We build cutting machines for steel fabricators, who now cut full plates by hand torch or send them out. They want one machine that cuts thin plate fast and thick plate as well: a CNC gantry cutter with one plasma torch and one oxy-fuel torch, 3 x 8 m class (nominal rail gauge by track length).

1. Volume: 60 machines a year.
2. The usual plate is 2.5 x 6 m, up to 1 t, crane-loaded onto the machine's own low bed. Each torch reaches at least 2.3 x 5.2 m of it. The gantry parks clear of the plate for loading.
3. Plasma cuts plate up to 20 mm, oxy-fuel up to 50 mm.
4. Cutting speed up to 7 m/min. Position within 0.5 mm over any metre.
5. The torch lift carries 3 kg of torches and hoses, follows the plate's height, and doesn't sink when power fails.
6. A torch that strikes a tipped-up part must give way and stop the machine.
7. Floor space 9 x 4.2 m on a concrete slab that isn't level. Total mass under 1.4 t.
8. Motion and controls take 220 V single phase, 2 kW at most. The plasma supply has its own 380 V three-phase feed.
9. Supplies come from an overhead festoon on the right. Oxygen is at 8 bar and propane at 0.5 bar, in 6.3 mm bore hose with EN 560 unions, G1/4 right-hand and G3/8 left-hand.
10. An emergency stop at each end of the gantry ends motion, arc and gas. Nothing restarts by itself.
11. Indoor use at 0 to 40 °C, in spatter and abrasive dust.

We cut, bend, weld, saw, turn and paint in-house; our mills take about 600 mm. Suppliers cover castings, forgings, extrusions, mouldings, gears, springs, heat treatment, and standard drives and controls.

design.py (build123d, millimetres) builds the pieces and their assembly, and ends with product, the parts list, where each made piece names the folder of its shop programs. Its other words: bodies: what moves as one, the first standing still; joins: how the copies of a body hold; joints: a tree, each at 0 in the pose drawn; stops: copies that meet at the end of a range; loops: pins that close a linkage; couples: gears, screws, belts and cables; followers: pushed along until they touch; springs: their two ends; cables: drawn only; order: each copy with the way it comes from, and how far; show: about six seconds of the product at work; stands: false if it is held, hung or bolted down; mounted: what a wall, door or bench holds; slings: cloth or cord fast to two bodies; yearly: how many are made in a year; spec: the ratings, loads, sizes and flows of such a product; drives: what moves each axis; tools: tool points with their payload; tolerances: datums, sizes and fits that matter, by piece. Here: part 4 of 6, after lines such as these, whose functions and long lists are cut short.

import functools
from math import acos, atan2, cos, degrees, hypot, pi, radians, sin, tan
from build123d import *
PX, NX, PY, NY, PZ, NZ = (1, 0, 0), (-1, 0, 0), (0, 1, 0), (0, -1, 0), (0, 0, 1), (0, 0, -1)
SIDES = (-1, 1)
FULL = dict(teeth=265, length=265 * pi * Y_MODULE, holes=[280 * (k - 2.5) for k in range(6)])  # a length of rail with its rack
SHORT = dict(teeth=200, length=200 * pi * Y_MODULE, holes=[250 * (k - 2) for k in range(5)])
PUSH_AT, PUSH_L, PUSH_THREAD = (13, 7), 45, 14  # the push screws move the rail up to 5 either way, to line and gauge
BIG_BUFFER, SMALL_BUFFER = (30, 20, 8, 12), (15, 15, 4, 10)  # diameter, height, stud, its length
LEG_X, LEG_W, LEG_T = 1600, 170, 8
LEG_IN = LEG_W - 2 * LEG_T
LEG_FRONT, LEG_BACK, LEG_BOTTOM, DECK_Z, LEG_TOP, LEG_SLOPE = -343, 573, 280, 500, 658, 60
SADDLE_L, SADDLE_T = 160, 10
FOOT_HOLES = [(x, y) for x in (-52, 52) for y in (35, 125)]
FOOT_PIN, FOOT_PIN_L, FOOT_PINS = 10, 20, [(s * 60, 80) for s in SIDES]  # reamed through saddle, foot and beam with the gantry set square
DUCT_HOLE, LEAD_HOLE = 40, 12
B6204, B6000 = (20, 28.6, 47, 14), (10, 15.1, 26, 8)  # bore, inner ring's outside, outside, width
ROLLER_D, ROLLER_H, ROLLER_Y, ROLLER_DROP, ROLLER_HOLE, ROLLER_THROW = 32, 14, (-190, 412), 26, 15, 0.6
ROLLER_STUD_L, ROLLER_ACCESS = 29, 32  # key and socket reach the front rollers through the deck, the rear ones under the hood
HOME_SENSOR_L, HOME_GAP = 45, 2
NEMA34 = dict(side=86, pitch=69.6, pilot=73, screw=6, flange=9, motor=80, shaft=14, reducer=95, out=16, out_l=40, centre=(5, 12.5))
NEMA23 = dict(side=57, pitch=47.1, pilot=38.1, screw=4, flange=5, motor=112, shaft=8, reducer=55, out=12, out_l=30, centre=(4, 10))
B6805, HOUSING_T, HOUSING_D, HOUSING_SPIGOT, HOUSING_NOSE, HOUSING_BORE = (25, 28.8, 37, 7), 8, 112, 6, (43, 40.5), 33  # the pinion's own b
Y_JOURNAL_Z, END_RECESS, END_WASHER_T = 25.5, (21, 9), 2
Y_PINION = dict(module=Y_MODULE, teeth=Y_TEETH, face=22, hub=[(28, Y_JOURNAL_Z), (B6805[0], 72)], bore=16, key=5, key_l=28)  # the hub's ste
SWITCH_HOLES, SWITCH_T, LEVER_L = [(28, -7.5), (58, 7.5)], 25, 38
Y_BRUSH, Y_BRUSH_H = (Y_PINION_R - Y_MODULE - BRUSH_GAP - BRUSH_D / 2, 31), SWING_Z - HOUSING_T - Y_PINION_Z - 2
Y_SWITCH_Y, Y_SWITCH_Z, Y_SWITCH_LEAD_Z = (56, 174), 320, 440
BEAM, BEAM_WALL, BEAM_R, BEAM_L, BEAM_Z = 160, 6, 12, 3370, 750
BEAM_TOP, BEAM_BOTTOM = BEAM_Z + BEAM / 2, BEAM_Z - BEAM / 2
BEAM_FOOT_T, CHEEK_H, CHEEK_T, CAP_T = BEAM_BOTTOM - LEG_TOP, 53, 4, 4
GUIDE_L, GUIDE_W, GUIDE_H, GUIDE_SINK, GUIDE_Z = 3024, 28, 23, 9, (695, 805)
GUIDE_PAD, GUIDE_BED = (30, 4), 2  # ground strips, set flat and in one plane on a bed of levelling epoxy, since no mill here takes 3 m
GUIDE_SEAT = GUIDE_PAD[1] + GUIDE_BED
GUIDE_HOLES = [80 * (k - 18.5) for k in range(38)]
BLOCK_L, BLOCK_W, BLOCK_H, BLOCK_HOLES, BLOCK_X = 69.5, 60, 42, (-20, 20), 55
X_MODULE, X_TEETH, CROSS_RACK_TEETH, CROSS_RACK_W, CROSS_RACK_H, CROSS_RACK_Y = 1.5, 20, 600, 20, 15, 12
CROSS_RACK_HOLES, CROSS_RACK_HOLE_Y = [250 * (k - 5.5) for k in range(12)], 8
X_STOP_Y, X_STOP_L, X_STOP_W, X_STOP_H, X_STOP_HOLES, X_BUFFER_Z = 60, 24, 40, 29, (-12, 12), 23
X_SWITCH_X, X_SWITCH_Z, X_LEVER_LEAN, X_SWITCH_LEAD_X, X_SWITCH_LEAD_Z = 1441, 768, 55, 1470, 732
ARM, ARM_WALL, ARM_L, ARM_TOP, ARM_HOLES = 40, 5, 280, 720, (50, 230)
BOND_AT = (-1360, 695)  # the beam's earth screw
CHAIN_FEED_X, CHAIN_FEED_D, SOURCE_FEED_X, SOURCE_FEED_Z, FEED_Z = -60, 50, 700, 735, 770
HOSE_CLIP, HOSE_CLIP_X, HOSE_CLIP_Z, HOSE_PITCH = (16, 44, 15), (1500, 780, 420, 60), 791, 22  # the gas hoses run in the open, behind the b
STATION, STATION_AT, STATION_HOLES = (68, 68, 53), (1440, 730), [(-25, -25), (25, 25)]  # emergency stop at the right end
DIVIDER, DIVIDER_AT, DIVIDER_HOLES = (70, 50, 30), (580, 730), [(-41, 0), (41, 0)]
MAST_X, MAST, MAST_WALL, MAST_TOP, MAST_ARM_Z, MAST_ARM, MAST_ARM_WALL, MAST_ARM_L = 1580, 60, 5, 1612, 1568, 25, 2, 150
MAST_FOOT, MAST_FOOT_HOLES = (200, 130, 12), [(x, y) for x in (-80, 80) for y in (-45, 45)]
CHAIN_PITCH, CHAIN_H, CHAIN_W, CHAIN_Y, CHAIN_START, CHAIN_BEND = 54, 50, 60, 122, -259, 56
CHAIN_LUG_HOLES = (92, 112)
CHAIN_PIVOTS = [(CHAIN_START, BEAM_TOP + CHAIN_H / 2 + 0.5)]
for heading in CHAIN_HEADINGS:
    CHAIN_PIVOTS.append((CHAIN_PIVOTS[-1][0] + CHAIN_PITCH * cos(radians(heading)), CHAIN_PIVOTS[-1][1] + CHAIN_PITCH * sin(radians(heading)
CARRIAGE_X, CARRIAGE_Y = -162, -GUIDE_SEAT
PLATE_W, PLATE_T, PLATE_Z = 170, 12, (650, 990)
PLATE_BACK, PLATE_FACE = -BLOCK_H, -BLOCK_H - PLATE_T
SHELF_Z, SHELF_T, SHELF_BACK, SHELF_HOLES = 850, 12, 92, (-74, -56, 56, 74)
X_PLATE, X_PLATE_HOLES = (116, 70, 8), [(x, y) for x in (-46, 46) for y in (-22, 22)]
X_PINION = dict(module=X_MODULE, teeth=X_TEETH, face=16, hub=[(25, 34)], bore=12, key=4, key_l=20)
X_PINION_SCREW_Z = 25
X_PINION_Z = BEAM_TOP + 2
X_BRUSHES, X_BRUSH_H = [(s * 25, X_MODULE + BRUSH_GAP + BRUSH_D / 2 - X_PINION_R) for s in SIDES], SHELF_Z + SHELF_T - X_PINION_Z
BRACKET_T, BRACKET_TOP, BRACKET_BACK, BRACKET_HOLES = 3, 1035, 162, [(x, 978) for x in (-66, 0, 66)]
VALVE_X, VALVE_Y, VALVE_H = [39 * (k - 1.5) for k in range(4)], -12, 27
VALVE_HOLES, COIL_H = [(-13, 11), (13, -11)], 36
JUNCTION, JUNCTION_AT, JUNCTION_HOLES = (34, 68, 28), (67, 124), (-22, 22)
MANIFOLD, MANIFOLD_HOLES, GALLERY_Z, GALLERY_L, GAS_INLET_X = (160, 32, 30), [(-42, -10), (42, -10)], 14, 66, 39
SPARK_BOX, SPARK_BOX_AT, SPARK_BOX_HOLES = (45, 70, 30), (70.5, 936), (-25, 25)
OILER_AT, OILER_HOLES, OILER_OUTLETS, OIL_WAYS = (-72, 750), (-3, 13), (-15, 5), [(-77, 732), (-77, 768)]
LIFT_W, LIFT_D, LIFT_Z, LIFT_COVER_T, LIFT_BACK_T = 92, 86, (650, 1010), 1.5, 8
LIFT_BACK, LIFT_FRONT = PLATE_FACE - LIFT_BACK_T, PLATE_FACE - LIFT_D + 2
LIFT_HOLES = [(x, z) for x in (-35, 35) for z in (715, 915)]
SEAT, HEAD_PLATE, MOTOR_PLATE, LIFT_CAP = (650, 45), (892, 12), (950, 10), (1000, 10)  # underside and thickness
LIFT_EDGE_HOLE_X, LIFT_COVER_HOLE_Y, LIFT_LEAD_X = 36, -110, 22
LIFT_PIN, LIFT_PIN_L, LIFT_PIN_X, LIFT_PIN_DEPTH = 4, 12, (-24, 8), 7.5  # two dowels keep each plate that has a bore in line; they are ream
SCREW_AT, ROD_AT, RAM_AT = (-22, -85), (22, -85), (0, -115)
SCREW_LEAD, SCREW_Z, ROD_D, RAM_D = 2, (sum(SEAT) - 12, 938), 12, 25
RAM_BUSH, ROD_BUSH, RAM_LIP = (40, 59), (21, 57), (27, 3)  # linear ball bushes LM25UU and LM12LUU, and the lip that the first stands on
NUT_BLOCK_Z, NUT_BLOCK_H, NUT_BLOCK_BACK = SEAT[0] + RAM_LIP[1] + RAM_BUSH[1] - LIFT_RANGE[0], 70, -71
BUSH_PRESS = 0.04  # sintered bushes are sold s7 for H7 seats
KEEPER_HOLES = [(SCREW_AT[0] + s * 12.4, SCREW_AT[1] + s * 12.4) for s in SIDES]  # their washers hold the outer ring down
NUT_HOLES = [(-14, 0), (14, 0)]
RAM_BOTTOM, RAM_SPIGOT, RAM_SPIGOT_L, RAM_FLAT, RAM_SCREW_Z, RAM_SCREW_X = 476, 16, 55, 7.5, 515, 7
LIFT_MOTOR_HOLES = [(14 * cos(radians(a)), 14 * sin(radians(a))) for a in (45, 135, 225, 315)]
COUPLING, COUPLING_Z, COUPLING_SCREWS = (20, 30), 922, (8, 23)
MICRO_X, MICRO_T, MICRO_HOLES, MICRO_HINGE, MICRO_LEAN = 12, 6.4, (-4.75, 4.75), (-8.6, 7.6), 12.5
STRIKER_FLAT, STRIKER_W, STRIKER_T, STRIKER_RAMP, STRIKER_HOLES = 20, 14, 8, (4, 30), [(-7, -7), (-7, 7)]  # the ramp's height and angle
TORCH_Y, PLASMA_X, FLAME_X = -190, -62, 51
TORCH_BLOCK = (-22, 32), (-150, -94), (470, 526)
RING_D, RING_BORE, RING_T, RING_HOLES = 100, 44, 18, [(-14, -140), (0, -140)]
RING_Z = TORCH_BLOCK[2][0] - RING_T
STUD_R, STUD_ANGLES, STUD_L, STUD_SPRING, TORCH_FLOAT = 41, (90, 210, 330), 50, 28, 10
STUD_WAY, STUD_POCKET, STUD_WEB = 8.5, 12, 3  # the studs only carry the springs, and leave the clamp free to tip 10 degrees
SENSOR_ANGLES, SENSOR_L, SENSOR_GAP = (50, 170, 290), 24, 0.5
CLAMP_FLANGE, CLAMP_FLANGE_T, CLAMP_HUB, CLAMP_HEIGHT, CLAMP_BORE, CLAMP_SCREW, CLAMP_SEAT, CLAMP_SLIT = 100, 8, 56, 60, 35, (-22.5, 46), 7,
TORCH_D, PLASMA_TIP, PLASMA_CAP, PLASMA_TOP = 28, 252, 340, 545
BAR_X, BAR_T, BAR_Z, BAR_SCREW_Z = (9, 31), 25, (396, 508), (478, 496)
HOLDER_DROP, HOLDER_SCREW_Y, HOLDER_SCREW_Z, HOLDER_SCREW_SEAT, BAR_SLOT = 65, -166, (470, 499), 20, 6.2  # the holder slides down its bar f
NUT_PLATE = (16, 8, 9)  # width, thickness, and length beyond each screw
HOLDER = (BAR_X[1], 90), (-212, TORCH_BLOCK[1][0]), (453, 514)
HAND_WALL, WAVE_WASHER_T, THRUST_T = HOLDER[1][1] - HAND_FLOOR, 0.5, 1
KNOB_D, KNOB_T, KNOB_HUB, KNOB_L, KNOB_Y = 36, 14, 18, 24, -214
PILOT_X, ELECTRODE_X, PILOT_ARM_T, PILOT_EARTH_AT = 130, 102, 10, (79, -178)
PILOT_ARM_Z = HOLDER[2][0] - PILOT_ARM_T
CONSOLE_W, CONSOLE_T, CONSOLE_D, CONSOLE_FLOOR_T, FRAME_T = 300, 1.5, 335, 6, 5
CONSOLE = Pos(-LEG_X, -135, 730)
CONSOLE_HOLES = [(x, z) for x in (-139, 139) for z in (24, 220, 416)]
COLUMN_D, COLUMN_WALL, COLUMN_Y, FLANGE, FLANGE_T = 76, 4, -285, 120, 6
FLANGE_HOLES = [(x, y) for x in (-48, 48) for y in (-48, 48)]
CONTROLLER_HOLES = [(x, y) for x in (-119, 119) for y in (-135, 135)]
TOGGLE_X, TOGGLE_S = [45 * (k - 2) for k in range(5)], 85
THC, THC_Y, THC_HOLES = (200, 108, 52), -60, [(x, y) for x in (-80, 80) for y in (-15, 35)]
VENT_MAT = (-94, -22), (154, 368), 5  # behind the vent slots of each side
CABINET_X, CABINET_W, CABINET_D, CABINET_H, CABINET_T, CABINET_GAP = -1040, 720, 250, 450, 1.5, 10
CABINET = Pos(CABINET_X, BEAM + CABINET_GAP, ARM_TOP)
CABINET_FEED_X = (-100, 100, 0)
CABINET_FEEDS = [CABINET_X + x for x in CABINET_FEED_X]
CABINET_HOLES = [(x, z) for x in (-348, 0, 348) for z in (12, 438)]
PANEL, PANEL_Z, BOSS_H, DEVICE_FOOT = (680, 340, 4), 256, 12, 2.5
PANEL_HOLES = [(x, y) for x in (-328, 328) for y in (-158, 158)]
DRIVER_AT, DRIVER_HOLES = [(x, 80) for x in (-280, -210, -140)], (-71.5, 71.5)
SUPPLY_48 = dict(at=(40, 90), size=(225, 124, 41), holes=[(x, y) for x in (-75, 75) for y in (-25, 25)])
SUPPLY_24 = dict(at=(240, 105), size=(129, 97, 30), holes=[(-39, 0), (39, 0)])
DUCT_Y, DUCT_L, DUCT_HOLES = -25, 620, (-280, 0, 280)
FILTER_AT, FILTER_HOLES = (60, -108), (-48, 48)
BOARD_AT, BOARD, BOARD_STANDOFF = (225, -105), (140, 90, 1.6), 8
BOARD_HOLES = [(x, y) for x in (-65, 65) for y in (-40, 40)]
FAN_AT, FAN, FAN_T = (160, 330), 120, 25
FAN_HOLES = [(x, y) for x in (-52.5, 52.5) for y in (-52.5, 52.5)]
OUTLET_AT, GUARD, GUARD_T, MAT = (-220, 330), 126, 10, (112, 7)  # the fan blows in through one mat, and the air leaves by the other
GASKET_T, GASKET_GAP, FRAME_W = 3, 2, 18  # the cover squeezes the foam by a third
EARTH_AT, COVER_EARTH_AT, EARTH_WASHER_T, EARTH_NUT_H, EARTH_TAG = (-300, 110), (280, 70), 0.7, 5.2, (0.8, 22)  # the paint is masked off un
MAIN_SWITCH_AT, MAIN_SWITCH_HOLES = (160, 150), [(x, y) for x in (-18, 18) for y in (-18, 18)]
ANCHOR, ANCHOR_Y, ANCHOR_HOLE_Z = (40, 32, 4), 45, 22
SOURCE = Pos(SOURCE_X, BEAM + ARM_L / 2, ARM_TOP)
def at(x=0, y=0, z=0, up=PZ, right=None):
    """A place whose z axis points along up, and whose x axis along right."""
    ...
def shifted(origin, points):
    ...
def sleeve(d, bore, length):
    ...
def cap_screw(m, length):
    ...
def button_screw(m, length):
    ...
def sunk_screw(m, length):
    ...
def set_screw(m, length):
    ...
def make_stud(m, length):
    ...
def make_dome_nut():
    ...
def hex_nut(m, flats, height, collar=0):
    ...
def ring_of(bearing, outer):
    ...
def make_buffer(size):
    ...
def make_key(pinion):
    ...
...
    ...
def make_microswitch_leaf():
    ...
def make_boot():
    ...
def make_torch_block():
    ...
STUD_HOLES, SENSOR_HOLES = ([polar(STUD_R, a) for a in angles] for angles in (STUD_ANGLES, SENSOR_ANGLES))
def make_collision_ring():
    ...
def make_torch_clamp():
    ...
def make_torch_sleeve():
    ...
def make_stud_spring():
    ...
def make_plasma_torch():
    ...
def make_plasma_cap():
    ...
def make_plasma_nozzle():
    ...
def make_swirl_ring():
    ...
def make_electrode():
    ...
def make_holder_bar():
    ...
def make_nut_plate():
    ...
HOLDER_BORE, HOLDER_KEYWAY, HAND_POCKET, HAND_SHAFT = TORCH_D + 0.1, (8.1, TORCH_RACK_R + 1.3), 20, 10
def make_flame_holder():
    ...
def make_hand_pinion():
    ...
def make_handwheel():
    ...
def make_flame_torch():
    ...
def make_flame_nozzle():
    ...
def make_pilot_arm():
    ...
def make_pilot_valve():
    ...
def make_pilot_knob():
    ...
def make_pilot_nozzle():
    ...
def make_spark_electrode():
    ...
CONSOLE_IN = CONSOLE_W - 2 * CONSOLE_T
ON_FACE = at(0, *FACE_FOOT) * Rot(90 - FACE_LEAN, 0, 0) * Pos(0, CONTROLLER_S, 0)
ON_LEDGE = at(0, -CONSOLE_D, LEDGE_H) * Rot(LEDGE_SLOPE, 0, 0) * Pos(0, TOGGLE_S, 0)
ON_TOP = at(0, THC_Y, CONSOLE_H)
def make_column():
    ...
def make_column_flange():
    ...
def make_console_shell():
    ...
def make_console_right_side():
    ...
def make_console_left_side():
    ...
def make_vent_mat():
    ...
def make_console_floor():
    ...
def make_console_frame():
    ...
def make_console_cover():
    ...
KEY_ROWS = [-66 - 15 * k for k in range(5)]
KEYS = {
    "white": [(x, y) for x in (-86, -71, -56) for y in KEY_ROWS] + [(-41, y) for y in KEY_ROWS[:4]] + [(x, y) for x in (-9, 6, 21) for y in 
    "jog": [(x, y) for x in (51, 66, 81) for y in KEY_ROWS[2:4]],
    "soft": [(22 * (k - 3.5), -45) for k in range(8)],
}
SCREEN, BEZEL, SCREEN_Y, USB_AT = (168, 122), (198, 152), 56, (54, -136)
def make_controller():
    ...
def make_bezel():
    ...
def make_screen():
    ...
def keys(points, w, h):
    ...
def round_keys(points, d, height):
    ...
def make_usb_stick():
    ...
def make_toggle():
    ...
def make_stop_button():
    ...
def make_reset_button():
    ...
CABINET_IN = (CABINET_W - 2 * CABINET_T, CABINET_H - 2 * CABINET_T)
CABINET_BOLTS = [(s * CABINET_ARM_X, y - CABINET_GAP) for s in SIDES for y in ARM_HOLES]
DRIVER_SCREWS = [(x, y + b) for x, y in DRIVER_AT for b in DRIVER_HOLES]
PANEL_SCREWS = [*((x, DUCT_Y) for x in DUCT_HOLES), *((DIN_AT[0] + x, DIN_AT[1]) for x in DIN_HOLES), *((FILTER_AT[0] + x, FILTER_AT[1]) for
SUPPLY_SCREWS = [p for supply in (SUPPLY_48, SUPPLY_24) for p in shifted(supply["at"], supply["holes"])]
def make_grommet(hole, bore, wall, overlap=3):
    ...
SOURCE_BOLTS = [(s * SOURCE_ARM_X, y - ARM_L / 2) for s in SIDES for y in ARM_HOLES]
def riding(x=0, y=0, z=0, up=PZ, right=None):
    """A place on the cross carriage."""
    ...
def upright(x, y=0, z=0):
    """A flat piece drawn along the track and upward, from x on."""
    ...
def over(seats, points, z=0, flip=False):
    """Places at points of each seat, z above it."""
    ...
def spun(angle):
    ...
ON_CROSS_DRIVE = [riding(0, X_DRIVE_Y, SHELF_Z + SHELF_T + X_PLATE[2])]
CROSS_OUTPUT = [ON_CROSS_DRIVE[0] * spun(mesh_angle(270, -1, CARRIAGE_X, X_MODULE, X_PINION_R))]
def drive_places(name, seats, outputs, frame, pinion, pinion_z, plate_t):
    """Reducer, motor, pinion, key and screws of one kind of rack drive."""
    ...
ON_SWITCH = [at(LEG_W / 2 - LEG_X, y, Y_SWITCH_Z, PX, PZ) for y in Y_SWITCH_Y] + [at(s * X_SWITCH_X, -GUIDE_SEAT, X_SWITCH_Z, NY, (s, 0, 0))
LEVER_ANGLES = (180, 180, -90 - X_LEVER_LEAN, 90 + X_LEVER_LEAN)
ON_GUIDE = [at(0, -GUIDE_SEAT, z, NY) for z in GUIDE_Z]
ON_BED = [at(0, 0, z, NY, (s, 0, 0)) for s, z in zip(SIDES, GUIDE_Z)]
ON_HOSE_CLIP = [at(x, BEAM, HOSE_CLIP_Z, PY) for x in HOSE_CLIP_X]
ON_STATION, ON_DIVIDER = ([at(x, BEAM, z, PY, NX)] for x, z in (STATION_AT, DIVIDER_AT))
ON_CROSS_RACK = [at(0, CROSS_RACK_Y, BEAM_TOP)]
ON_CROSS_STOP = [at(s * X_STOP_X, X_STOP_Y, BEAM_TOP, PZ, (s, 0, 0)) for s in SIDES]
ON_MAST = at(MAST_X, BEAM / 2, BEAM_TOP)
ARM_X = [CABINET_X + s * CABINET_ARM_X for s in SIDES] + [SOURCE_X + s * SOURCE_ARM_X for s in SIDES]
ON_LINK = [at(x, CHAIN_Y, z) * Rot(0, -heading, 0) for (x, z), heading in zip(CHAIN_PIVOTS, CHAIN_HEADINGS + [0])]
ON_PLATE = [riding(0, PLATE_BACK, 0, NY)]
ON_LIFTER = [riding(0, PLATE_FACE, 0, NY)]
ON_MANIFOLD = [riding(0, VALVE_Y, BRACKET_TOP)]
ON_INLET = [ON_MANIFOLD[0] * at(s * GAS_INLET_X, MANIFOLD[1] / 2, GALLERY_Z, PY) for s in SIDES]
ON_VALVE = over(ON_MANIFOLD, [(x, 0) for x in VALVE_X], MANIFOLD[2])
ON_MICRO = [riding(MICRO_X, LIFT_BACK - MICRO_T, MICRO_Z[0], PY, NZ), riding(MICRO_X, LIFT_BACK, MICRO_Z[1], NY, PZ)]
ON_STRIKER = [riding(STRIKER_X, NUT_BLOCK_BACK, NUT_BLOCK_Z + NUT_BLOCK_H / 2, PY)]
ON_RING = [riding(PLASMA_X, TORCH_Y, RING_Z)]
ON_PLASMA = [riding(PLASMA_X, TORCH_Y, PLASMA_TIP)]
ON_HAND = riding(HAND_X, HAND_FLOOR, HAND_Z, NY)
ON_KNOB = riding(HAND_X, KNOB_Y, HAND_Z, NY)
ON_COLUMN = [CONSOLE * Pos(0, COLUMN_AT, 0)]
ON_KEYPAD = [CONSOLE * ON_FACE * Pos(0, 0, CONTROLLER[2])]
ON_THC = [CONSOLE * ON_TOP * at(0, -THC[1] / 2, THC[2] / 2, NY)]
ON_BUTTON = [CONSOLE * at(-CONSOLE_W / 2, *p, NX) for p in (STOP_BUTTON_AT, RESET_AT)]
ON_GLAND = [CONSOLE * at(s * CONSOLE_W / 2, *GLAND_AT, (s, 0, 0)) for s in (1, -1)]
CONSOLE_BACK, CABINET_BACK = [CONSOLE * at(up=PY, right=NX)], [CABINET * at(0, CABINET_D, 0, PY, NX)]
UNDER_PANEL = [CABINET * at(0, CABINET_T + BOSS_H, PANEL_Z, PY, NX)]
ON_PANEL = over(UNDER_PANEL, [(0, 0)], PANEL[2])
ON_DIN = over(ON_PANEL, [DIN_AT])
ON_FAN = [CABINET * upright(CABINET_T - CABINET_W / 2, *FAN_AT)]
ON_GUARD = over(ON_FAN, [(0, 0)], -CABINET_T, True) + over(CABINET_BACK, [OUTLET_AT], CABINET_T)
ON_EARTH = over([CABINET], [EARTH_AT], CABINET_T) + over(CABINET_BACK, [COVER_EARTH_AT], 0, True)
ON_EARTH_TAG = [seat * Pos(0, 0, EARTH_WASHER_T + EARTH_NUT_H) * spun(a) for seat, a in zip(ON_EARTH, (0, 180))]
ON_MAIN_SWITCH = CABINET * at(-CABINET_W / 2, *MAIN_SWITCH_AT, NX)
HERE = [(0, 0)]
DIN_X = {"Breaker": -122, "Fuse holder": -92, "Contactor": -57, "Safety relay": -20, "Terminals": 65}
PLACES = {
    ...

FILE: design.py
    "Limit switch lever": [seat * spun(a) for seat, a in zip(ON_SWITCH, LEVER_ANGLES)],
    "Limit switch screw": over(ON_SWITCH, SWITCH_HOLES, SWITCH_T),
    "Beam": [at(0, BEAM / 2, BEAM_Z)],
    "Beam cap": [at(s * BEAM_ENDS, BEAM / 2, BEAM_Z, (s, 0, 0)) for s in SIDES],
    "Beam foot": [at(s * LEG_X, 0, LEG_TOP) for s in SIDES],
    "Beam cheek": [at(s * LEG_X, 0, LEG_TOP, NY) for s in SIDES],
    "Beam screw": [at(s * LEG_X + x, y, LEG_TOP - SADDLE_T, NZ) for s in SIDES for x, y in FOOT_HOLES],
    "Beam pin": [at(s * LEG_X + x, y, LEG_TOP - SADDLE_T) for s in SIDES for x, y in FOOT_PINS],
    "Beam grommet": [at(CHAIN_FEED_X, CHAIN_Y, BEAM_TOP, NZ), at(SOURCE_FEED_X, BEAM, SOURCE_FEED_Z, NY)],
    "Feed grommet": [at(x, BEAM, FEED_Z, NY) for x in CABINET_FEEDS],
    "Pedestal grommet": [at(s * LEG_X, BEAM / 2, LEG_TOP - SADDLE_T) for s in SIDES],
    "Deck grommet": [at(-LEG_X, COLUMN_Y, DECK_Z - LEG_T)],
    "Side grommet": [at(LEG_IN / 2 - LEG_X, y, Y_SWITCH_LEAD_Z, PX) for y in Y_SWITCH_Y],
    "Face grommet": [at(s * X_SWITCH_LEAD_X, 0, X_SWITCH_LEAD_Z, PY) for s in SIDES] + [at(STATION_AT[0], BEAM, STATION_AT[1], NY)],
    "Cap trim": [at(BEAM_ENDS, BEAM / 2, BEAM_Z, PX)],
    "Bond washer": [at(BOND_AT[0], BEAM, BOND_AT[1], PY)],
    "Bond screw": [at(BOND_AT[0], BEAM + EARTH_WASHER_T, BOND_AT[1], PY)],
    "Arm": [at(x - ARM / 2, BEAM, ARM_TOP, PY) for x in ARM_X],
    "Guide bed": ON_BED,
    "Guide pad": over(ON_BED, HERE, GUIDE_BED),
    "Switch pad": over(ON_SWITCH[2:], HERE, -GUIDE_SEAT),
    "Hose clip": ON_HOSE_CLIP,
    "Hose clip screw": over(ON_HOSE_CLIP, HERE, HOSE_CLIP[2]),
    "Stop station": ON_STATION,
    "Station button": over(ON_STATION, HERE, STATION[2]),
    "Voltage divider": ON_DIVIDER,
    "Box screw": over(ON_STATION, [(-x, y) for x, y in STATION_HOLES], 5) + over(ON_DIVIDER, DIVIDER_HOLES, 5),
    "Guide": ON_GUIDE,
    "Guide screw": over(ON_GUIDE, [(x, 0) for x in GUIDE_HOLES], GUIDE_H - GUIDE_SINK),
    "Guide block": over(ON_GUIDE, [(CARRIAGE_X + s * BLOCK_X, 0) for s in SIDES]),
    "Cross rack": ON_CROSS_RACK,
    "Cross rack screw": over(ON_CROSS_RACK, [(x, CROSS_RACK_HOLE_Y) for x in CROSS_RACK_HOLES], CROSS_RACK_H),
    "Cross stop": ON_CROSS_STOP,
    "Cross stop screw": over(ON_CROSS_STOP, [(X_STOP_L / 2, y) for y in X_STOP_HOLES], X_STOP_H),
    "Cross buffer": [seat * at(0, 0, X_BUFFER_Z, NX) for seat in ON_CROSS_STOP],
    "Mast foot": [ON_MAST],
    "Mast": over([ON_MAST], HERE, MAST_FOOT[2]),
    "Mast arm": [at(MAST_X - MAST / 2, BEAM / 2, MAST_ARM_Z, NX)],
    "Mast cap": [at(MAST_X, BEAM / 2, MAST_TOP)],
    "Eye bolt": [at(MAST_X, BEAM / 2, MAST_TOP + LEG_T)],
    "Mast screw": over([ON_MAST], MAST_FOOT_HOLES, MAST_FOOT[2]),
    "Chain link": ON_LINK[:-1],
    "Chain pivot": ON_LINK,
    "Chain fixed end": [at(CHAIN_START, CHAIN_Y, CHAIN_PIVOTS[0][1])],
    "Chain moving end": ON_LINK[-1:],
    "Chain screw": [at(CHAIN_START + x, CHAIN_Y, BEAM_TOP + 3) for x in CHAIN_LUG_HOLES],
    "Chain bolt": over([riding()], chain_lug_holes(), BRACKET_TOP + 3),
    "Chain nut": over([riding()], chain_lug_holes(), BRACKET_TOP - BRACKET_T, True),
    "Carriage plate": ON_PLATE,
    "Block screw": over(ON_PLATE, [(s * BLOCK_X, z + y) for s in SIDES for z in GUIDE_Z for y in BLOCK_HOLES], PLATE_T),
    "Shelf": [riding(z=SHELF_Z)],
    "Shelf screw": over(ON_LIFTER, [(x, SHELF_Z + SHELF_T / 2) for x in SHELF_HOLES]),
    "Drive plate": over(ON_CROSS_DRIVE, HERE, -X_PLATE[2]),
    "Drive plate screw": over(ON_CROSS_DRIVE, X_PLATE_HOLES),
    **drive_places("Cross", ON_CROSS_DRIVE, CROSS_OUTPUT, NEMA23, X_PINION, X_PINION_Z, X_PLATE[2]),
    "Cross pinion screw": [CROSS_OUTPUT[0] * at(0, X_PINION["bore"] / 2 + 5, X_PINION_Z + X_PINION_SCREW_Z - CROSS_OUTPUT[0].position.Z, PY)],
    "Cross brush": over(ON_CROSS_DRIVE, X_BRUSHES, -X_PLATE[2], True),
    "Valve bracket": [riding()],
    "Bracket screw": over(ON_PLATE, BRACKET_HOLES, -BRACKET_T, True),
    "Manifold": ON_MANIFOLD,
    "Manifold screw": over(ON_MANIFOLD, MANIFOLD_HOLES, -BRACKET_T, True),
    "Manifold plug": [ON_MANIFOLD[0] * at(s * MANIFOLD[0] / 2, 0, GALLERY_Z, (s, 0, 0)) for s in SIDES],
    "Hose tail": ON_INLET[:1],
    "Fuel tail": ON_INLET[1:],
    "Gas valve": ON_VALVE,
    "Valve coil": over(ON_VALVE, HERE, VALVE_H),
    "Coil nut": over(ON_VALVE, HERE, VALVE_H + COIL_H),
    "Junction box": [riding(*JUNCTION_AT, BRACKET_TOP)],
    "Junction box screw": over([riding(*JUNCTION_AT, BRACKET_TOP)], [(0, y) for y in JUNCTION_HOLES], -BRACKET_T, True),
    "Valve screw": over(ON_VALVE, VALVE_HOLES, VALVE_H),
    "Spark unit": over(ON_LIFTER, [SPARK_BOX_AT]),
    "Spark unit screw": over(over(ON_LIFTER, [SPARK_BOX_AT]), [(0, y) for y in SPARK_BOX_HOLES], SPARK_BOX[2]),
    "Oil distributor": over(ON_LIFTER, [OILER_AT]),
    "Oil distributor screw": over(over(ON_LIFTER, [OILER_AT]), [(x, 0) for x in OILER_HOLES], 14),
    "Lifter back": ON_LIFTER,
    "Lifter screw": over(ON_LIFTER, LIFT_HOLES, LIFT_BACK_T),
    "Lifter plate screw": over(ON_LIFTER, LIFT_EDGE_HOLES, 0, True),
    "Lifter pin": over(ON_LIFTER, LIFT_PINS, LIFT_BACK_T - LIFT_PIN_L / 2),
    "Lifter seat": [riding(z=SEAT[0])],
    "Bearing plate": [riding(z=HEAD_PLATE[0])],
    "Motor plate": [riding(z=MOTOR_PLATE[0])],
    "Lifter cap": [riding(z=LIFT_CAP[0])],
    "Lifter cover": [riding(0, PLATE_FACE, sum(LIFT_Z) / 2, NX, PZ)],
    "Lifter cover screw": [riding(s * LIFT_W / 2, LIFT_COVER_HOLE_Y, z, (s, 0, 0)) for s in SIDES for z in LIFT_COVER_HOLES],
    "Ram bush": [riding(*RAM_AT, SEAT[0] + RAM_LIP[1])],
    "Screw bush": [riding(*SCREW_AT, SCREW_Z[0])],
    "Rod bush": [riding(*ROD_AT, NUT_BLOCK_Z + NUT_BLOCK_H - ROD_BUSH[1])],
    "Guide rod": [riding(*ROD_AT, ROD_Z[0])],
    "Lead screw": [riding(*SCREW_AT, SCREW_Z[0])],
    "Lead nut": [riding(*SCREW_AT, NUT_BLOCK_Z)],
    "Lead nut screw": over([riding(*SCREW_AT, NUT_BLOCK_Z)], NUT_HOLES, -5, True),
    "Screw bearing inner": [riding(*SCREW_AT, sum(HEAD_PLATE) - B6000[3])],
    "Screw bearing outer": [riding(*SCREW_AT, sum(HEAD_PLATE) - B6000[3])],
    "Keeper washer": over([riding()], KEEPER_HOLES, sum(HEAD_PLATE)),
    "Keeper screw": over([riding()], KEEPER_HOLES, sum(HEAD_PLATE) + 1),
    "Bearing shim": [riding(*SCREW_AT, sum(HEAD_PLATE))],
    "Bearing nut": [riding(*SCREW_AT, sum(HEAD_PLATE) + 1)],
    "Coupling": [riding(*SCREW_AT, COUPLING_Z)],
    "Coupling screw": [riding(SCREW_AT[0] + 9, SCREW_AT[1], COUPLING_Z + z, PX) for z in COUPLING_SCREWS],
    "Lift motor": [riding(*SCREW_AT, sum(MOTOR_PLATE))],
    "Lift motor shaft": [riding(*SCREW_AT, sum(MOTOR_PLATE))],
    "Lift motor screw": over([riding(*SCREW_AT, MOTOR_PLATE[0])], LIFT_MOTOR_HOLES, 0, True),
    "Microswitch": ON_MICRO,
    "Microswitch leaf": [seat * Pos(*MICRO_HINGE, MICRO_T / 2) * spun(MICRO_LEAN) for seat in ON_MICRO],
    "Microswitch screw": [riding(x, LIFT_BACK - MICRO_T, z, NY) for x, z in MICRO_SCREWS],
    "Nut block": [riding(z=NUT_BLOCK_Z)],
    "Striker": ON_STRIKER,
    "Striker screw": over(ON_STRIKER, STRIKER_HOLES, STRIKER_T),
    "Ram": [riding(*RAM_AT, RAM_BOTTOM)],
    "Ram screw": [riding(*RAM_AT, NUT_BLOCK_Z + NUT_BLOCK_H - 8.5)],
    "Ram set screw": [riding(RAM_AT[0], RAM_AT[1] - RAM_SPIGOT / 2 - 8, NUT_BLOCK_Z + 25, NY)],
    "Boot": [riding(*RAM_AT, TORCH_BLOCK[2][1])],
    "Torch block": [riding()],
    "Torch block screw": [riding(s * RAM_SCREW_X, RAM_AT[1] - RAM_FLAT - 30, RAM_SCREW_Z, NY) for s in SIDES],
    "Collision ring": ON_RING,
    "Ring screw": [riding(*p, RING_Z, NZ) for p in RING_HOLES],
    "Collision sensor": over(ON_RING, SENSOR_HOLES, RING_T - SENSOR_GAP - SENSOR_L),
    "Sensor nut": over(ON_RING, SENSOR_HOLES, -4),
    "Clamp stud": over(ON_RING, STUD_HOLES, RING_T + STUD_L - 10),
    "Torch clamp": over(ON_RING, HERE, RING_T),
    "Stud spring": over(ON_RING, STUD_HOLES, RING_T + STUD_WEB),
    "Stud washer": over(ON_RING, STUD_HOLES, RING_T + STUD_WEB + STUD_SPRING),
    "Stud nut": over(ON_RING, STUD_HOLES, RING_T + STUD_WEB + STUD_SPRING + 1),
    "Torch sleeve": over(ON_RING, HERE, RING_T),
    "Torch clamp screw": [ON_RING[0] * at(CLAMP_SEAT, CLAMP_SCREW[0], RING_T + CLAMP_SCREW[1], PX)],
    "Plasma torch": ON_PLASMA,
    "Plasma cap": ON_PLASMA,
    "Plasma nozzle": ON_PLASMA,
    "Swirl ring": over(ON_PLASMA, HERE, 24),
    "Electrode": ON_PLASMA,
    "Holder bar": [riding(y=TORCH_BLOCK[1][0])],
    "Holder bar screw": [riding(sum(BAR_X) / 2, TORCH_BLOCK[1][1], z, PY) for z in BAR_SCREW_Z],
    "Flame holder": [riding()],

    "Flame holder screw": [riding(HOLDER[0][0] + HOLDER_SCREW_SEAT, HOLDER_SCREW_Y, z, PX) for z in HOLDER_SCREW_Z],
    "Nut plate": [riding(BAR_X[0] - NUT_PLATE[1], HOLDER_SCREW_Y, 0, PX)],
    "Hand pinion": [ON_HAND * spun(180)],
    "Thrust washer": [ON_HAND * Pos(0, 0, -THRUST_T)],
    "Friction washer": [ON_HAND * Pos(0, 0, -HAND_WALL - WAVE_WASHER_T)],
    "Friction nut": over([ON_HAND], HERE, -HAND_WALL - WAVE_WASHER_T, True),
    "Handwheel": [ON_KNOB],
    "Handwheel screw": [ON_KNOB * at(HAND_SHAFT / 2 + 4, 0, (KNOB_L - KNOB_T) / 2, PX)],
    "Flame torch": [riding(FLAME_X, TORCH_Y)],
    "Flame nozzle": [riding(FLAME_X, TORCH_Y)],
    "Pilot arm": [riding(z=PILOT_ARM_Z)],
    "Pilot arm screw": [riding(*PILOT_EARTH_AT, PILOT_ARM_Z, NZ)],
    "Pilot set screw": [riding(x, TORCH_Y - r - 6, PILOT_ARM_Z + PILOT_ARM_T / 2, NY) for x, r in ((PILOT_X, 4), (ELECTRODE_X, 3), (FLAME_X, TORCH_D / 2))],
    "Pilot valve": [riding(PILOT_X, TORCH_Y)],
    "Pilot knob": [riding(PILOT_X, TORCH_Y - 12, 511, NY)],
    "Pilot nozzle": [riding(PILOT_X, TORCH_Y)],
    "Spark electrode": [riding(ELECTRODE_X, TORCH_Y)],
    "Column": [at(-LEG_X, COLUMN_Y, DECK_Z)],
    "Column flange": over(ON_COLUMN, HERE, -FLANGE_T),
    "Column screw": over(ON_COLUMN, FLANGE_HOLES, -FLANGE_T, True),
    "Console grommet": over(ON_COLUMN, HERE, -FLANGE_T),
    "Console shell": [CONSOLE],
    "Console left side": [CONSOLE * upright(-CONSOLE_W / 2)],
    "Console right side": [CONSOLE * upright(CONSOLE_IN / 2)],
    "Vent mat": [CONSOLE * upright(x) for x in (-CONSOLE_IN / 2, CONSOLE_IN / 2 - VENT_MAT[2])],
    "Console floor": [CONSOLE],
    "Console frame": over(CONSOLE_BACK, HERE, -FRAME_T),
    "Console cover": CONSOLE_BACK,
    "Console cover screw": over(CONSOLE_BACK, CONSOLE_HOLES, CONSOLE_T),
    "Controller": [CONSOLE * ON_FACE],
    "Controller screw": over([CONSOLE * ON_FACE], CONTROLLER_HOLES, -CONSOLE_T, True),
    "Bezel": over(ON_KEYPAD, [(0, SCREEN_Y)]),
    "Screen": over(ON_KEYPAD, [(0, SCREEN_Y)]),
    "Keypad": ON_KEYPAD,
    "Jog keys": ON_KEYPAD,
    "Soft keys": ON_KEYPAD,
    "Start key": over(ON_KEYPAD, [(-6, -120)]),
    "Halt key": over(ON_KEYPAD, [(18, -120)]),
    "Cancel key": over(ON_KEYPAD, [(-41, KEY_ROWS[4])]),
    "USB stick": over(ON_KEYPAD, [USB_AT]),
    "Toggle switch": over([CONSOLE * ON_LEDGE], [(x, 0) for x in TOGGLE_X]),
    "Toggle nut": over([CONSOLE * ON_LEDGE], [(x, 0) for x in TOGGLE_X]),
    "Stop button": ON_BUTTON[:1],
    "Reset button": ON_BUTTON[1:],
    "Stop button nut": over(ON_BUTTON, HERE, -CONSOLE_T, True),
    "Gland": ON_GLAND,
    "Gland nut": over(ON_GLAND, HERE, -CONSOLE_T, True),
    "Height controller": [CONSOLE * ON_TOP],
    "Height controller screw": over([CONSOLE * ON_TOP], THC_HOLES, -CONSOLE_T, True),
    "Voltage displays": ON_THC,
    "Height knobs": ON_THC,
    "Height keys": ON_THC,
    "Cabinet shell": [CABINET],
    "Fan side": [CABINET * upright(-CABINET_W / 2)],
    "Cabinet side": [CABINET * upright(CABINET_IN[0] / 2)],
    "Cabinet frame": over(CABINET_BACK, HERE, -FRAME_T - GASKET_GAP),
    "Cover gasket": over(CABINET_BACK, HERE, -GASKET_GAP),
    "Cabinet cover": CABINET_BACK,
    "Cabinet cover screw": over(CABINET_BACK, CABINET_HOLES, CABINET_T),
    "Arm screw": over([CABINET], CABINET_BOLTS, -ARM_WALL, True) + over([SOURCE], SOURCE_BOLTS, -ARM_WALL, True),
    "Cabinet nut": over([CABINET], CABINET_BOLTS, CABINET_T),
    "Earth screw": over([CABINET], [EARTH_AT], 0, True) + over(CABINET_BACK, [COVER_EARTH_AT], CABINET_T),
    "Earth nut": over(ON_EARTH, HERE, EARTH_WASHER_T) + over(ON_EARTH_TAG, HERE, EARTH_TAG[0]),
    "Earth washer": ON_EARTH,
    "Earth tag": ON_EARTH_TAG,
    "Cable anchor": [CABINET * upright(x - ANCHOR[2] / 2, ANCHOR_Y, CABINET_T) for x in CABINET_FEED_X],
    "Main switch": [ON_MAIN_SWITCH],
    "Main switch knob": [ON_MAIN_SWITCH],
    "Main switch screw": over([ON_MAIN_SWITCH], MAIN_SWITCH_HOLES, 5),
    "Grommet": [CABINET * at(x, 0, FEED_Z - ARM_TOP, PY) for x in CABINET_FEED_X],
    "Panel boss": over(UNDER_PANEL, PANEL_HOLES, -BOSS_H),
    "Mounting panel": UNDER_PANEL,
    "Panel screw": over(ON_PANEL, PANEL_HOLES),
    "Stepper driver": over(ON_PANEL, DRIVER_AT),
    "Drive supply": over(ON_PANEL, [SUPPLY_48["at"]]),
    "Control supply": over(ON_PANEL, [SUPPLY_24["at"]]),
    "Top hat screw": over(ON_PANEL, PANEL_SCREWS[3:5], 1),
    "Wire duct": over(ON_PANEL, [(0, DUCT_Y)]),
    "Top hat rail": ON_DIN,
    **{name: over(ON_DIN, [(x, 0)]) for name, x in DIN_X.items()},
    "Mains filter": over(ON_PANEL, [FILTER_AT]),
    "Device screw": over(ON_PANEL, DRIVER_SCREWS + PANEL_SCREWS[:3] + PANEL_SCREWS[5:], DEVICE_FOOT) + over(UNDER_PANEL, SUPPLY_SCREWS, 0, True),
    "Standoff": over(ON_PANEL, shifted(BOARD_AT, BOARD_HOLES)),
    "Relay board": over(ON_PANEL, [BOARD_AT], BOARD_STANDOFF),
    "Board screw": over(ON_PANEL, shifted(BOARD_AT, BOARD_HOLES), BOARD_STANDOFF + BOARD[2]),
    "Fan": ON_FAN,
    "Fan screw": over(ON_GUARD[:1], FAN_HOLES, GUARD_T),
    "Fan nut": over(ON_FAN, FAN_HOLES, FAN_T) + over(ON_GUARD[1:], FAN_HOLES, -CABINET_T, True),
    "Filter guard": ON_GUARD,
    "Filter mat": ON_GUARD,
    "Outlet screw": over(ON_GUARD[1:], FAN_HOLES, GUARD_T),
    "Plasma source": [SOURCE],
    "Source front": [SOURCE],
    "Source handles": [SOURCE],
}


def placed(name, piece):
    return [place * piece for place in PLACES[name]]


if __name__ == "__main__":
    assembly = Compound(children=[
        *placed("Bearer", make_bearer()),  # Bearer
        *placed("Track post", make_track_post()),  # Track post
        *placed("Rail pad", make_rail_pad()),  # Rail pad
        *placed("Rail shim", make_rail_shim()),  # Rail shim
        *placed("Rail", make_rail(FULL)),  # Rail
        *placed("Short rail", make_rail(SHORT)),  # Short rail
        *placed("Rail clamp", make_rail_clamp()),  # Rail clamp
        *placed("Clamp screw", cap_screw(10, 30)),  # Clamp screw
        *placed("Push screw", cap_screw(6, PUSH_L)),  # Push screw
        *placed("Long rack", make_long_rack()),  # Long rack
        *placed("Short rack", make_short_rack()),  # Short rack
        *placed("Long rack screw", cap_screw(6, 20)),  # Long rack screw
        *placed("Fishplate", make_fishplate()),  # Fishplate
        *placed("Fishplate screw", cap_screw(8, 20)),  # Fishplate screw
        *placed("End stop", make_end_stop()),  # End stop
        *placed("End stop screw", cap_screw(8, 30)),  # End stop screw
        *placed("Track buffer", make_buffer(BIG_BUFFER)),  # Track buffer
        *placed("Dog spacer", make_dog_spacer()),  # Dog spacer
        *placed("Dog", make_dog()),  # Dog
        *placed("Dog screw", cap_screw(8, 100)),  # Dog screw
        *placed("Home flag", make_home_flag()),  # Home flag
        *placed("Home flag screw", cap_screw(8, 30)),  # Home flag screw
        *placed("Bed side", make_bed_side()),  # Bed side
        *placed("Bed cross member", make_bed_cross_member()),  # Bed cross member
        *placed("Bed spine", make_bed_spine()),  # Bed spine
        *placed("Bed leg", make_bed_leg()),  # Bed leg
        *placed("Bed prop", make_bed_prop()),  # Bed prop
        *placed("Earth lug", make_earth_lug()),  # Earth lug
        *placed("Ring terminal", make_ring_terminal()),  # Ring terminal
        *placed("Lug screw", cap_screw(8, 10)),  # Lug screw
        *placed("Switch plate", make_switch_plate()),  # Switch plate
        *placed("Inner plate", make_inner_plate()),  # Inner plate
        *placed("Outer plate", make_outer_plate()),  # Outer plate
        *placed("Console deck", make_console_deck()),  # Console deck
        *placed("Deck", make_deck()),  # Deck
        *placed("Riser", make_riser()),  # Riser
        *placed("Saddle", make_saddle()),  # Saddle
        *placed("Bulkhead", make_bulkhead()),  # Bulkhead
        *placed("Roller bar", make_roller_bar()),  # Roller bar
        *placed("Drive floor", make_drive_floor()),  # Drive floor
        *placed("Hood bar", make_hood_bar()),  # Hood bar
        *placed("Hood", make_hood()),  # Hood
        *placed("Hood screw", button_screw(5, 10)),  # Hood screw
        *placed("End cover", make_end_cover()),  # End cover
        *placed("End cover screw", button_screw(5, 10)),  # End cover screw
        *placed("Scraper", make_scraper()),  # Scraper
        *placed("Scraper screw", sunk_screw(5, 16)),  # Scraper screw
        *placed("Rail keeper", make_rail_keeper()),  # Rail keeper
        *placed("Rail keeper screw", cap_screw(8, 16)),  # Rail keeper screw
        *placed("Wheel", make_wheel()),  # Wheel
        *placed("Wheel bearing inner", ring_of(B6204, False)),  # Wheel bearing inner
        *placed("Wheel bearing outer", ring_of(B6204, True)),  # Wheel bearing outer
        *placed("Circlip", make_circlip()),  # Circlip
        *placed("Axle", make_axle()),  # Axle
        *placed("Short spacer", make_short_spacer()),  # Short spacer
        *placed("Long spacer", make_long_spacer()),  # Long spacer
        *placed("Axle washer", sleeve(24, 8.4, 2)),  # Axle washer
        *placed("Axle screw", button_screw(8, 16)),  # Axle screw
        *placed("Roller stud", make_roller_stud()),  # Roller stud
        *placed("Side roller", sleeve(ROLLER_D, 16.1, ROLLER_H)),  # Side roller
        *placed("Roller washer", sleeve(24, 13, 2.5)),  # Roller washer
        *placed("Roller nut", hex_nut(12, 18, 10.8, 3.6)),  # Roller nut
        *placed("Deck plug", make_grommet(ROLLER_ACCESS, 0, LEG_T)),  # Deck plug
        *placed("Home sensor", make_sensor(12, HOME_SENSOR_L)),  # Home sensor
        *placed("Home sensor washer", sleeve(24, 13, 2.5)),  # Home sensor washer
        *placed("Home sensor nut", hex_nut(12, 17, 4)),  # Home sensor nut
        *placed("Swing plate", make_swing_plate()),  # Swing plate
        *placed("Pivot bush", make_pivot_bush()),  # Pivot bush
        *placed("Pivot screw", cap_screw(8, 25)),  # Pivot screw
        *placed("Mesh spring", make_mesh_spring()),  # Mesh spring
        *placed("Mesh screw", cap_screw(6, 70)),  # Mesh screw
        *placed("Mesh washer", sleeve(12, 6.4, 1.6)),  # Mesh washer
        *placed("Long reducer", make_reducer(NEMA34)),  # Long reducer
        *placed("Long reducer output", make_reducer_output(NEMA34, Y_PINION)),  # Long reducer output
        *placed("Long reducer input", make_reducer_input(NEMA34)),  # Long reducer input
        *placed("Long motor", make_motor(NEMA34)),  # Long motor
        *placed("Long rotor", make_rotor(NEMA34)),  # Long rotor
        *placed("Long hub screw", set_screw(6, 6)),  # Long hub screw
        *placed("Long motor screw", cap_screw(6, 20)),  # Long motor screw
        *placed("Long reducer screw", cap_screw(6, 30)),  # Long reducer screw
        *placed("Long pinion", make_long_pinion()),  # Long pinion
        *placed("Long key", make_key(Y_PINION)),  # Long key
        *placed("Long pinion screw", cap_screw(5, 40)),  # Long pinion screw
        *placed("End washer", sleeve(20, 5.3, END_WASHER_T)),  # End washer
        *placed("Pinion housing", make_pinion_housing()),  # Pinion housing
        *placed("Pinion bearing inner", ring_of(B6805, False)),  # Pinion bearing inner
        *placed("Pinion bearing outer", ring_of(B6805, True)),  # Pinion bearing outer
        *placed("Long brush", rack_brush(Y_BRUSH_H)),  # Long brush
        *placed("Limit switch", make_switch_body()),  # Limit switch
        *placed("Limit switch head", make_switch_head()),  # Limit switch head
        *placed("Limit switch lever", make_switch_lever()),  # Limit switch lever
        *placed("Limit switch screw", cap_screw(4, 30)),  # Limit switch screw
        *placed("Beam", make_beam()),  # Beam
        *placed("Beam cap", make_beam_cap()),  # Beam cap
        *placed("Beam foot", make_beam_foot()),  # Beam foot
        *placed("Beam cheek", make_beam_cheek()),  # Beam cheek
        *placed("Beam screw", cap_screw(10, 20)),  # Beam screw
        *placed("Beam pin", make_pin(FOOT_PIN, FOOT_PIN_L)),  # Beam pin
        *placed("Beam grommet", make_grommet(CHAIN_FEED_D, 45, BEAM_WALL)),  # Beam grommet
        *placed("Feed grommet", make_grommet(DUCT_HOLE, 32, BEAM_WALL)),  # Feed grommet
        *placed("Pedestal grommet", make_grommet(DUCT_HOLE, 35, SADDLE_T + BEAM_FOOT_T + BEAM_WALL)),  # Pedestal grommet
        *placed("Deck grommet", make_grommet(DUCT_HOLE, 32, LEG_T)),  # Deck grommet
        *placed("Side grommet", make_grommet(LEAD_HOLE, 5, LEG_T, 0.6)),  # Side grommet
        *placed("Face grommet", make_grommet(LEAD_HOLE, 5, BEAM_WALL, 0.6)),  # Face grommet
        *placed("Cap trim", make_cap_trim()),  # Cap trim
        *placed("Bond washer", sleeve(11, 6.4, EARTH_WASHER_T)),  # Bond washer
        *placed("Bond screw", button_screw(6, 8)),  # Bond screw
        *placed("Arm", make_arm()),  # Arm
        *placed("Guide bed", make_guide_bed()),  # Guide bed
        *placed("Guide pad", make_guide_pad()),  # Guide pad
        *placed("Switch pad", make_switch_pad()),  # Switch pad
        *placed("Hose clip", make_hose_clip()),  # Hose clip
        *placed("Hose clip screw", button_screw(4, 20)),  # Hose clip screw
        *placed("Stop station", make_stop_station()),  # Stop station
        *placed("Station button", make_station_button()),  # Station button
        *placed("Voltage divider", make_voltage_divider()),  # Voltage divider
        *placed("Box screw", cap_screw(4, 12)),  # Box screw
        *placed("Guide", make_guide()),  # Guide
        *placed("Guide screw", cap_screw(6, 25)),  # Guide screw
        *placed("Guide block", make_guide_block()),  # Guide block
        *placed("Cross rack", make_cross_rack()),  # Cross rack
        *placed("Cross rack screw", button_screw(5, 20)),  # Cross rack screw
        *placed("Cross stop", make_cross_stop()),  # Cross stop
        *placed("Cross stop screw", cap_screw(6, 35)),  # Cross stop screw
        *placed("Cross buffer", make_buffer(SMALL_BUFFER)),  # Cross buffer
        *placed("Mast foot", make_mast_foot()),  # Mast foot
        *placed("Mast", make_mast()),  # Mast
        *placed("Mast arm", make_mast_arm()),  # Mast arm
        *placed("Mast cap", make_mast_cap()),  # Mast cap
        *placed("Eye bolt", make_eye_bolt()),  # Eye bolt
        *placed("Mast screw", cap_screw(6, 20)),  # Mast screw
        *placed("Chain link", make_chain_link()),  # Chain link
        *placed("Chain pivot", make_chain_pivot()),  # Chain pivot
        *placed("Chain fixed end", chain_end(False, CHAIN_PIVOTS[0][1] - BEAM_TOP)),  # Chain fixed end
        *placed("Chain moving end", chain_end(True, CHAIN_PIVOTS[-1][1] - BRACKET_TOP)),  # Chain moving end
        *placed("Chain screw", button_screw(5, 10)),  # Chain screw
        *placed("Chain bolt", button_screw(5, 16)),  # Chain bolt
        *placed("Chain nut", hex_nut(5, 8, 4.7, 1.5)),  # Chain nut
        *placed("Carriage plate", make_carriage_plate()),  # Carriage plate
        *placed("Block screw", cap_screw(8, 20)),  # Block screw
        *placed("Shelf", make_shelf()),  # Shelf
        *placed("Shelf screw", cap_screw(6, 25)),  # Shelf screw
        *placed("Drive plate", make_drive_plate()),  # Drive plate
        *placed("Drive plate screw", cap_screw(6, 20)),  # Drive plate screw
        *placed("Cross reducer", make_reducer(NEMA23)),  # Cross reducer
        *placed("Cross reducer output", make_reducer_output(NEMA23, X_PINION)),  # Cross reducer output
        *placed("Cross reducer input", make_reducer_input(NEMA23)),  # Cross reducer input
        *placed("Cross motor", make_motor(NEMA23)),  # Cross motor
        *placed("Cross rotor", make_rotor(NEMA23)),  # Cross rotor
        *placed("Cross hub screw", set_screw(4, 4)),  # Cross hub screw
        *placed("Cross motor screw", cap_screw(4, 16)),  # Cross motor screw
        *placed("Cross reducer screw", cap_screw(4, 16)),  # Cross reducer screw
        *placed("Cross pinion", make_cross_pinion()),  # Cross pinion
        *placed("Cross key", make_key(X_PINION)),  # Cross key
        *placed("Cross pinion screw", set_screw(5, 5)),  # Cross pinion screw
        *placed("Cross brush", rack_brush(X_BRUSH_H)),  # Cross brush
        *placed("Valve bracket", make_valve_bracket()),  # Valve bracket
        *placed("Bracket screw", cap_screw(6, 12)),  # Bracket screw
        *placed("Manifold", make_manifold()),  # Manifold
        *placed("Manifold screw", cap_screw(5, 10)),  # Manifold screw
        *placed("Manifold plug", set_screw(10, 10)),  # Manifold plug
        *placed("Hose tail", make_hose_tail()),  # Hose tail
        *placed("Fuel tail", make_fuel_tail()),  # Fuel tail
        *placed("Gas valve", make_valve()),  # Gas valve
        *placed("Valve coil", make_valve_coil()),  # Valve coil
        *placed("Coil nut", make_dome_nut()),  # Coil nut
        *placed("Junction box", make_junction_box()),  # Junction box
        *placed("Junction box screw", button_screw(4, 8)),  # Junction box screw
        *placed("Valve screw", cap_screw(4, 35)),  # Valve screw
        *placed("Spark unit", make_spark_box()),  # Spark unit
        *placed("Spark unit screw", cap_screw(4, 40)),  # Spark unit screw
        *placed("Oil distributor", make_oiler()),  # Oil distributor
        *placed("Oil distributor screw", cap_screw(4, 25)),  # Oil distributor screw
        *placed("Lifter back", make_lifter_back()),  # Lifter back
        *placed("Lifter screw", cap_screw(6, 16)),  # Lifter screw
        *placed("Lifter plate screw", sunk_screw(5, 16)),  # Lifter plate screw
        *placed("Lifter pin", make_pin(LIFT_PIN, LIFT_PIN_L)),  # Lifter pin
        *placed("Lifter seat", make_lifter_seat()),  # Lifter seat
        *placed("Bearing plate", make_bearing_plate()),  # Bearing plate
        *placed("Motor plate", make_motor_plate()),  # Motor plate
        *placed("Lifter cap", make_lifter_cap()),  # Lifter cap
        *placed("Lifter cover", make_lifter_cover()),  # Lifter cover
        *placed("Lifter cover screw", button_screw(4, 8)),  # Lifter cover screw
        *placed("Ram bush", ball_bush(RAM_BUSH, RAM_D)),  # Ram bush
        *placed("Screw bush", sleeve(12 + BUSH_PRESS, 8.02, 12)),  # Screw bush
        *placed("Rod bush", ball_bush(ROD_BUSH, ROD_D)),  # Rod bush
        *placed("Guide rod", make_guide_rod()),  # Guide rod
        *placed("Lead screw", make_lead_screw()),  # Lead screw
        *placed("Lead nut", make_lead_nut()),  # Lead nut
        *placed("Lead nut screw", button_screw(4, 12)),  # Lead nut screw
        *placed("Screw bearing inner", ring_of(B6000, False)),  # Screw bearing inner
        *placed("Screw bearing outer", ring_of(B6000, True)),  # Screw bearing outer
        *placed("Keeper washer", sleeve(12, 4.3, 1)),  # Keeper washer
        *placed("Keeper screw", button_screw(4, 12)),  # Keeper screw
        *placed("Bearing shim", sleeve(14, 10.1, 1)),  # Bearing shim
        *placed("Bearing nut", hex_nut(10, 16, 5)),  # Bearing nut
        *placed("Coupling", make_coupling()),  # Coupling
        *placed("Coupling screw", set_screw(4, 6)),  # Coupling screw
        *placed("Lift motor", make_lift_motor()),  # Lift motor
        *placed("Lift motor shaft", make_lift_motor_shaft()),  # Lift motor shaft
        *placed("Lift motor screw", cap_screw(3, 16)),  # Lift motor screw
        *placed("Microswitch", make_microswitch()),  # Microswitch
        *placed("Microswitch leaf", make_microswitch_leaf()),  # Microswitch leaf
        *placed("Microswitch screw", cap_screw(2, 12)),  # Microswitch screw
        *placed("Nut block", make_nut_block()),  # Nut block
        *placed("Striker", make_striker()),  # Striker
        *placed("Striker screw", sunk_screw(3, 16)),  # Striker screw
        *placed("Ram", make_ram()),  # Ram
        *placed("Ram screw", cap_screw(8, 20)),  # Ram screw
        *placed("Ram set screw", set_screw(6, 8)),  # Ram set screw
        *placed("Boot", make_boot()),  # Boot
        *placed("Torch block", make_torch_block()),  # Torch block
        *placed("Torch block screw", cap_screw(6, 30)),  # Torch block screw
        *placed("Collision ring", make_collision_ring()),  # Collision ring
        *placed("Ring screw", cap_screw(6, 30)),  # Ring screw
        *placed("Collision sensor", make_sensor(8, SENSOR_L)),  # Collision sensor
        *placed("Sensor nut", hex_nut(8, 13, 4)),  # Sensor nut
        *placed("Clamp stud", make_stud(4, STUD_L)),  # Clamp stud
        *placed("Torch clamp", make_torch_clamp()),  # Torch clamp
        *placed("Stud spring", make_stud_spring()),  # Stud spring
        *placed("Stud washer", sleeve(12, 4.3, 1)),  # Stud washer
        *placed("Stud nut", hex_nut(4, 7, 3.2, 1.8)),  # Stud nut
        *placed("Torch sleeve", make_torch_sleeve()),  # Torch sleeve
        *placed("Torch clamp screw", cap_screw(5, 20)),  # Torch clamp screw
        *placed("Plasma torch", make_plasma_torch()),  # Plasma torch
        *placed("Plasma cap", make_plasma_cap()),  # Plasma cap
        *placed("Plasma nozzle", make_plasma_nozzle()),  # Plasma nozzle
        *placed("Swirl ring", make_swirl_ring()),  # Swirl ring
        *placed("Electrode", make_electrode()),  # Electrode
        *placed("Holder bar", make_holder_bar()),  # Holder bar
        *placed("Holder bar screw", cap_screw(6, 65)),  # Holder bar screw
        *placed("Flame holder", make_flame_holder()),  # Flame holder
        *placed("Flame holder screw", cap_screw(6, 50)),  # Flame holder screw
        *placed("Nut plate", make_nut_plate()),  # Nut plate
        *placed("Hand pinion", make_hand_pinion()),  # Hand pinion
        *placed("Thrust washer", sleeve(18, 10.2, THRUST_T)),  # Thrust washer
        *placed("Friction washer", sleeve(16, 8.4, WAVE_WASHER_T)),  # Friction washer
        *placed("Friction nut", hex_nut(8, 13, 6.8, 2.4)),  # Friction nut
        *placed("Handwheel", make_handwheel()),  # Handwheel
        *placed("Handwheel screw", set_screw(4, 4)),  # Handwheel screw
        *placed("Flame torch", make_flame_torch()),  # Flame torch
        *placed("Flame nozzle", make_flame_nozzle()),  # Flame nozzle
        *placed("Pilot arm", make_pilot_arm()),  # Pilot arm
        *placed("Pilot arm screw", cap_screw(4, 8)),  # Pilot arm screw
        *placed("Pilot set screw", set_screw(4, 6)),  # Pilot set screw
        *placed("Pilot valve", make_pilot_valve()),  # Pilot valve
        *placed("Pilot knob", make_pilot_knob()),  # Pilot knob
        *placed("Pilot nozzle", make_pilot_nozzle()),  # Pilot nozzle
        *placed("Spark electrode", make_spark_electrode()),  # Spark electrode
        *placed("Column", make_column()),  # Column
        *placed("Column flange", make_column_flange()),  # Column flange
        *placed("Column screw", cap_screw(6, 12)),  # Column screw
        *placed("Console grommet", make_grommet(DUCT_HOLE, 32, FLANGE_T + CONSOLE_FLOOR_T)),  # Console grommet
        *placed("Console shell", make_console_shell()),  # Console shell
        *placed("Console left side", make_console_left_side()),  # Console left side
        *placed("Console right side", make_console_right_side()),  # Console right side
        *placed("Vent mat", make_vent_mat()),  # Vent mat
        *placed("Console floor", make_console_floor()),  # Console floor
        *placed("Console frame", make_console_frame()),  # Console frame
        *placed("Console cover", make_console_cover()),  # Console cover
        *placed("Console cover screw", button_screw(5, 10)),  # Console cover screw
        *placed("Controller", make_controller()),  # Controller
        *placed("Controller screw", button_screw(4, 8)),  # Controller screw
        *placed("Bezel", make_bezel()),  # Bezel
        *placed("Screen", make_screen()),  # Screen
        *placed("Keypad", keys(KEYS["white"], 12, 12)),  # Keypad
        *placed("Jog keys", keys(KEYS["jog"], 12, 12)),  # Jog keys
        *placed("Soft keys", keys(KEYS["soft"], 16, 9)),  # Soft keys
        *placed("Start key", round_keys(HERE, 16, 2)),  # Start key
        *placed("Halt key", round_keys(HERE, 16, 2)),  # Halt key
        *placed("Cancel key", keys(HERE, 12, 12)),  # Cancel key
        *placed("USB stick", make_usb_stick()),  # USB stick
        *placed("Toggle switch", make_toggle()),  # Toggle switch
        *placed("Toggle nut", hex_nut(12, 15, 2.5)),  # Toggle nut
        *placed("Stop button", make_stop_button()),  # Stop button
        *placed("Reset button", make_reset_button()),  # Reset button
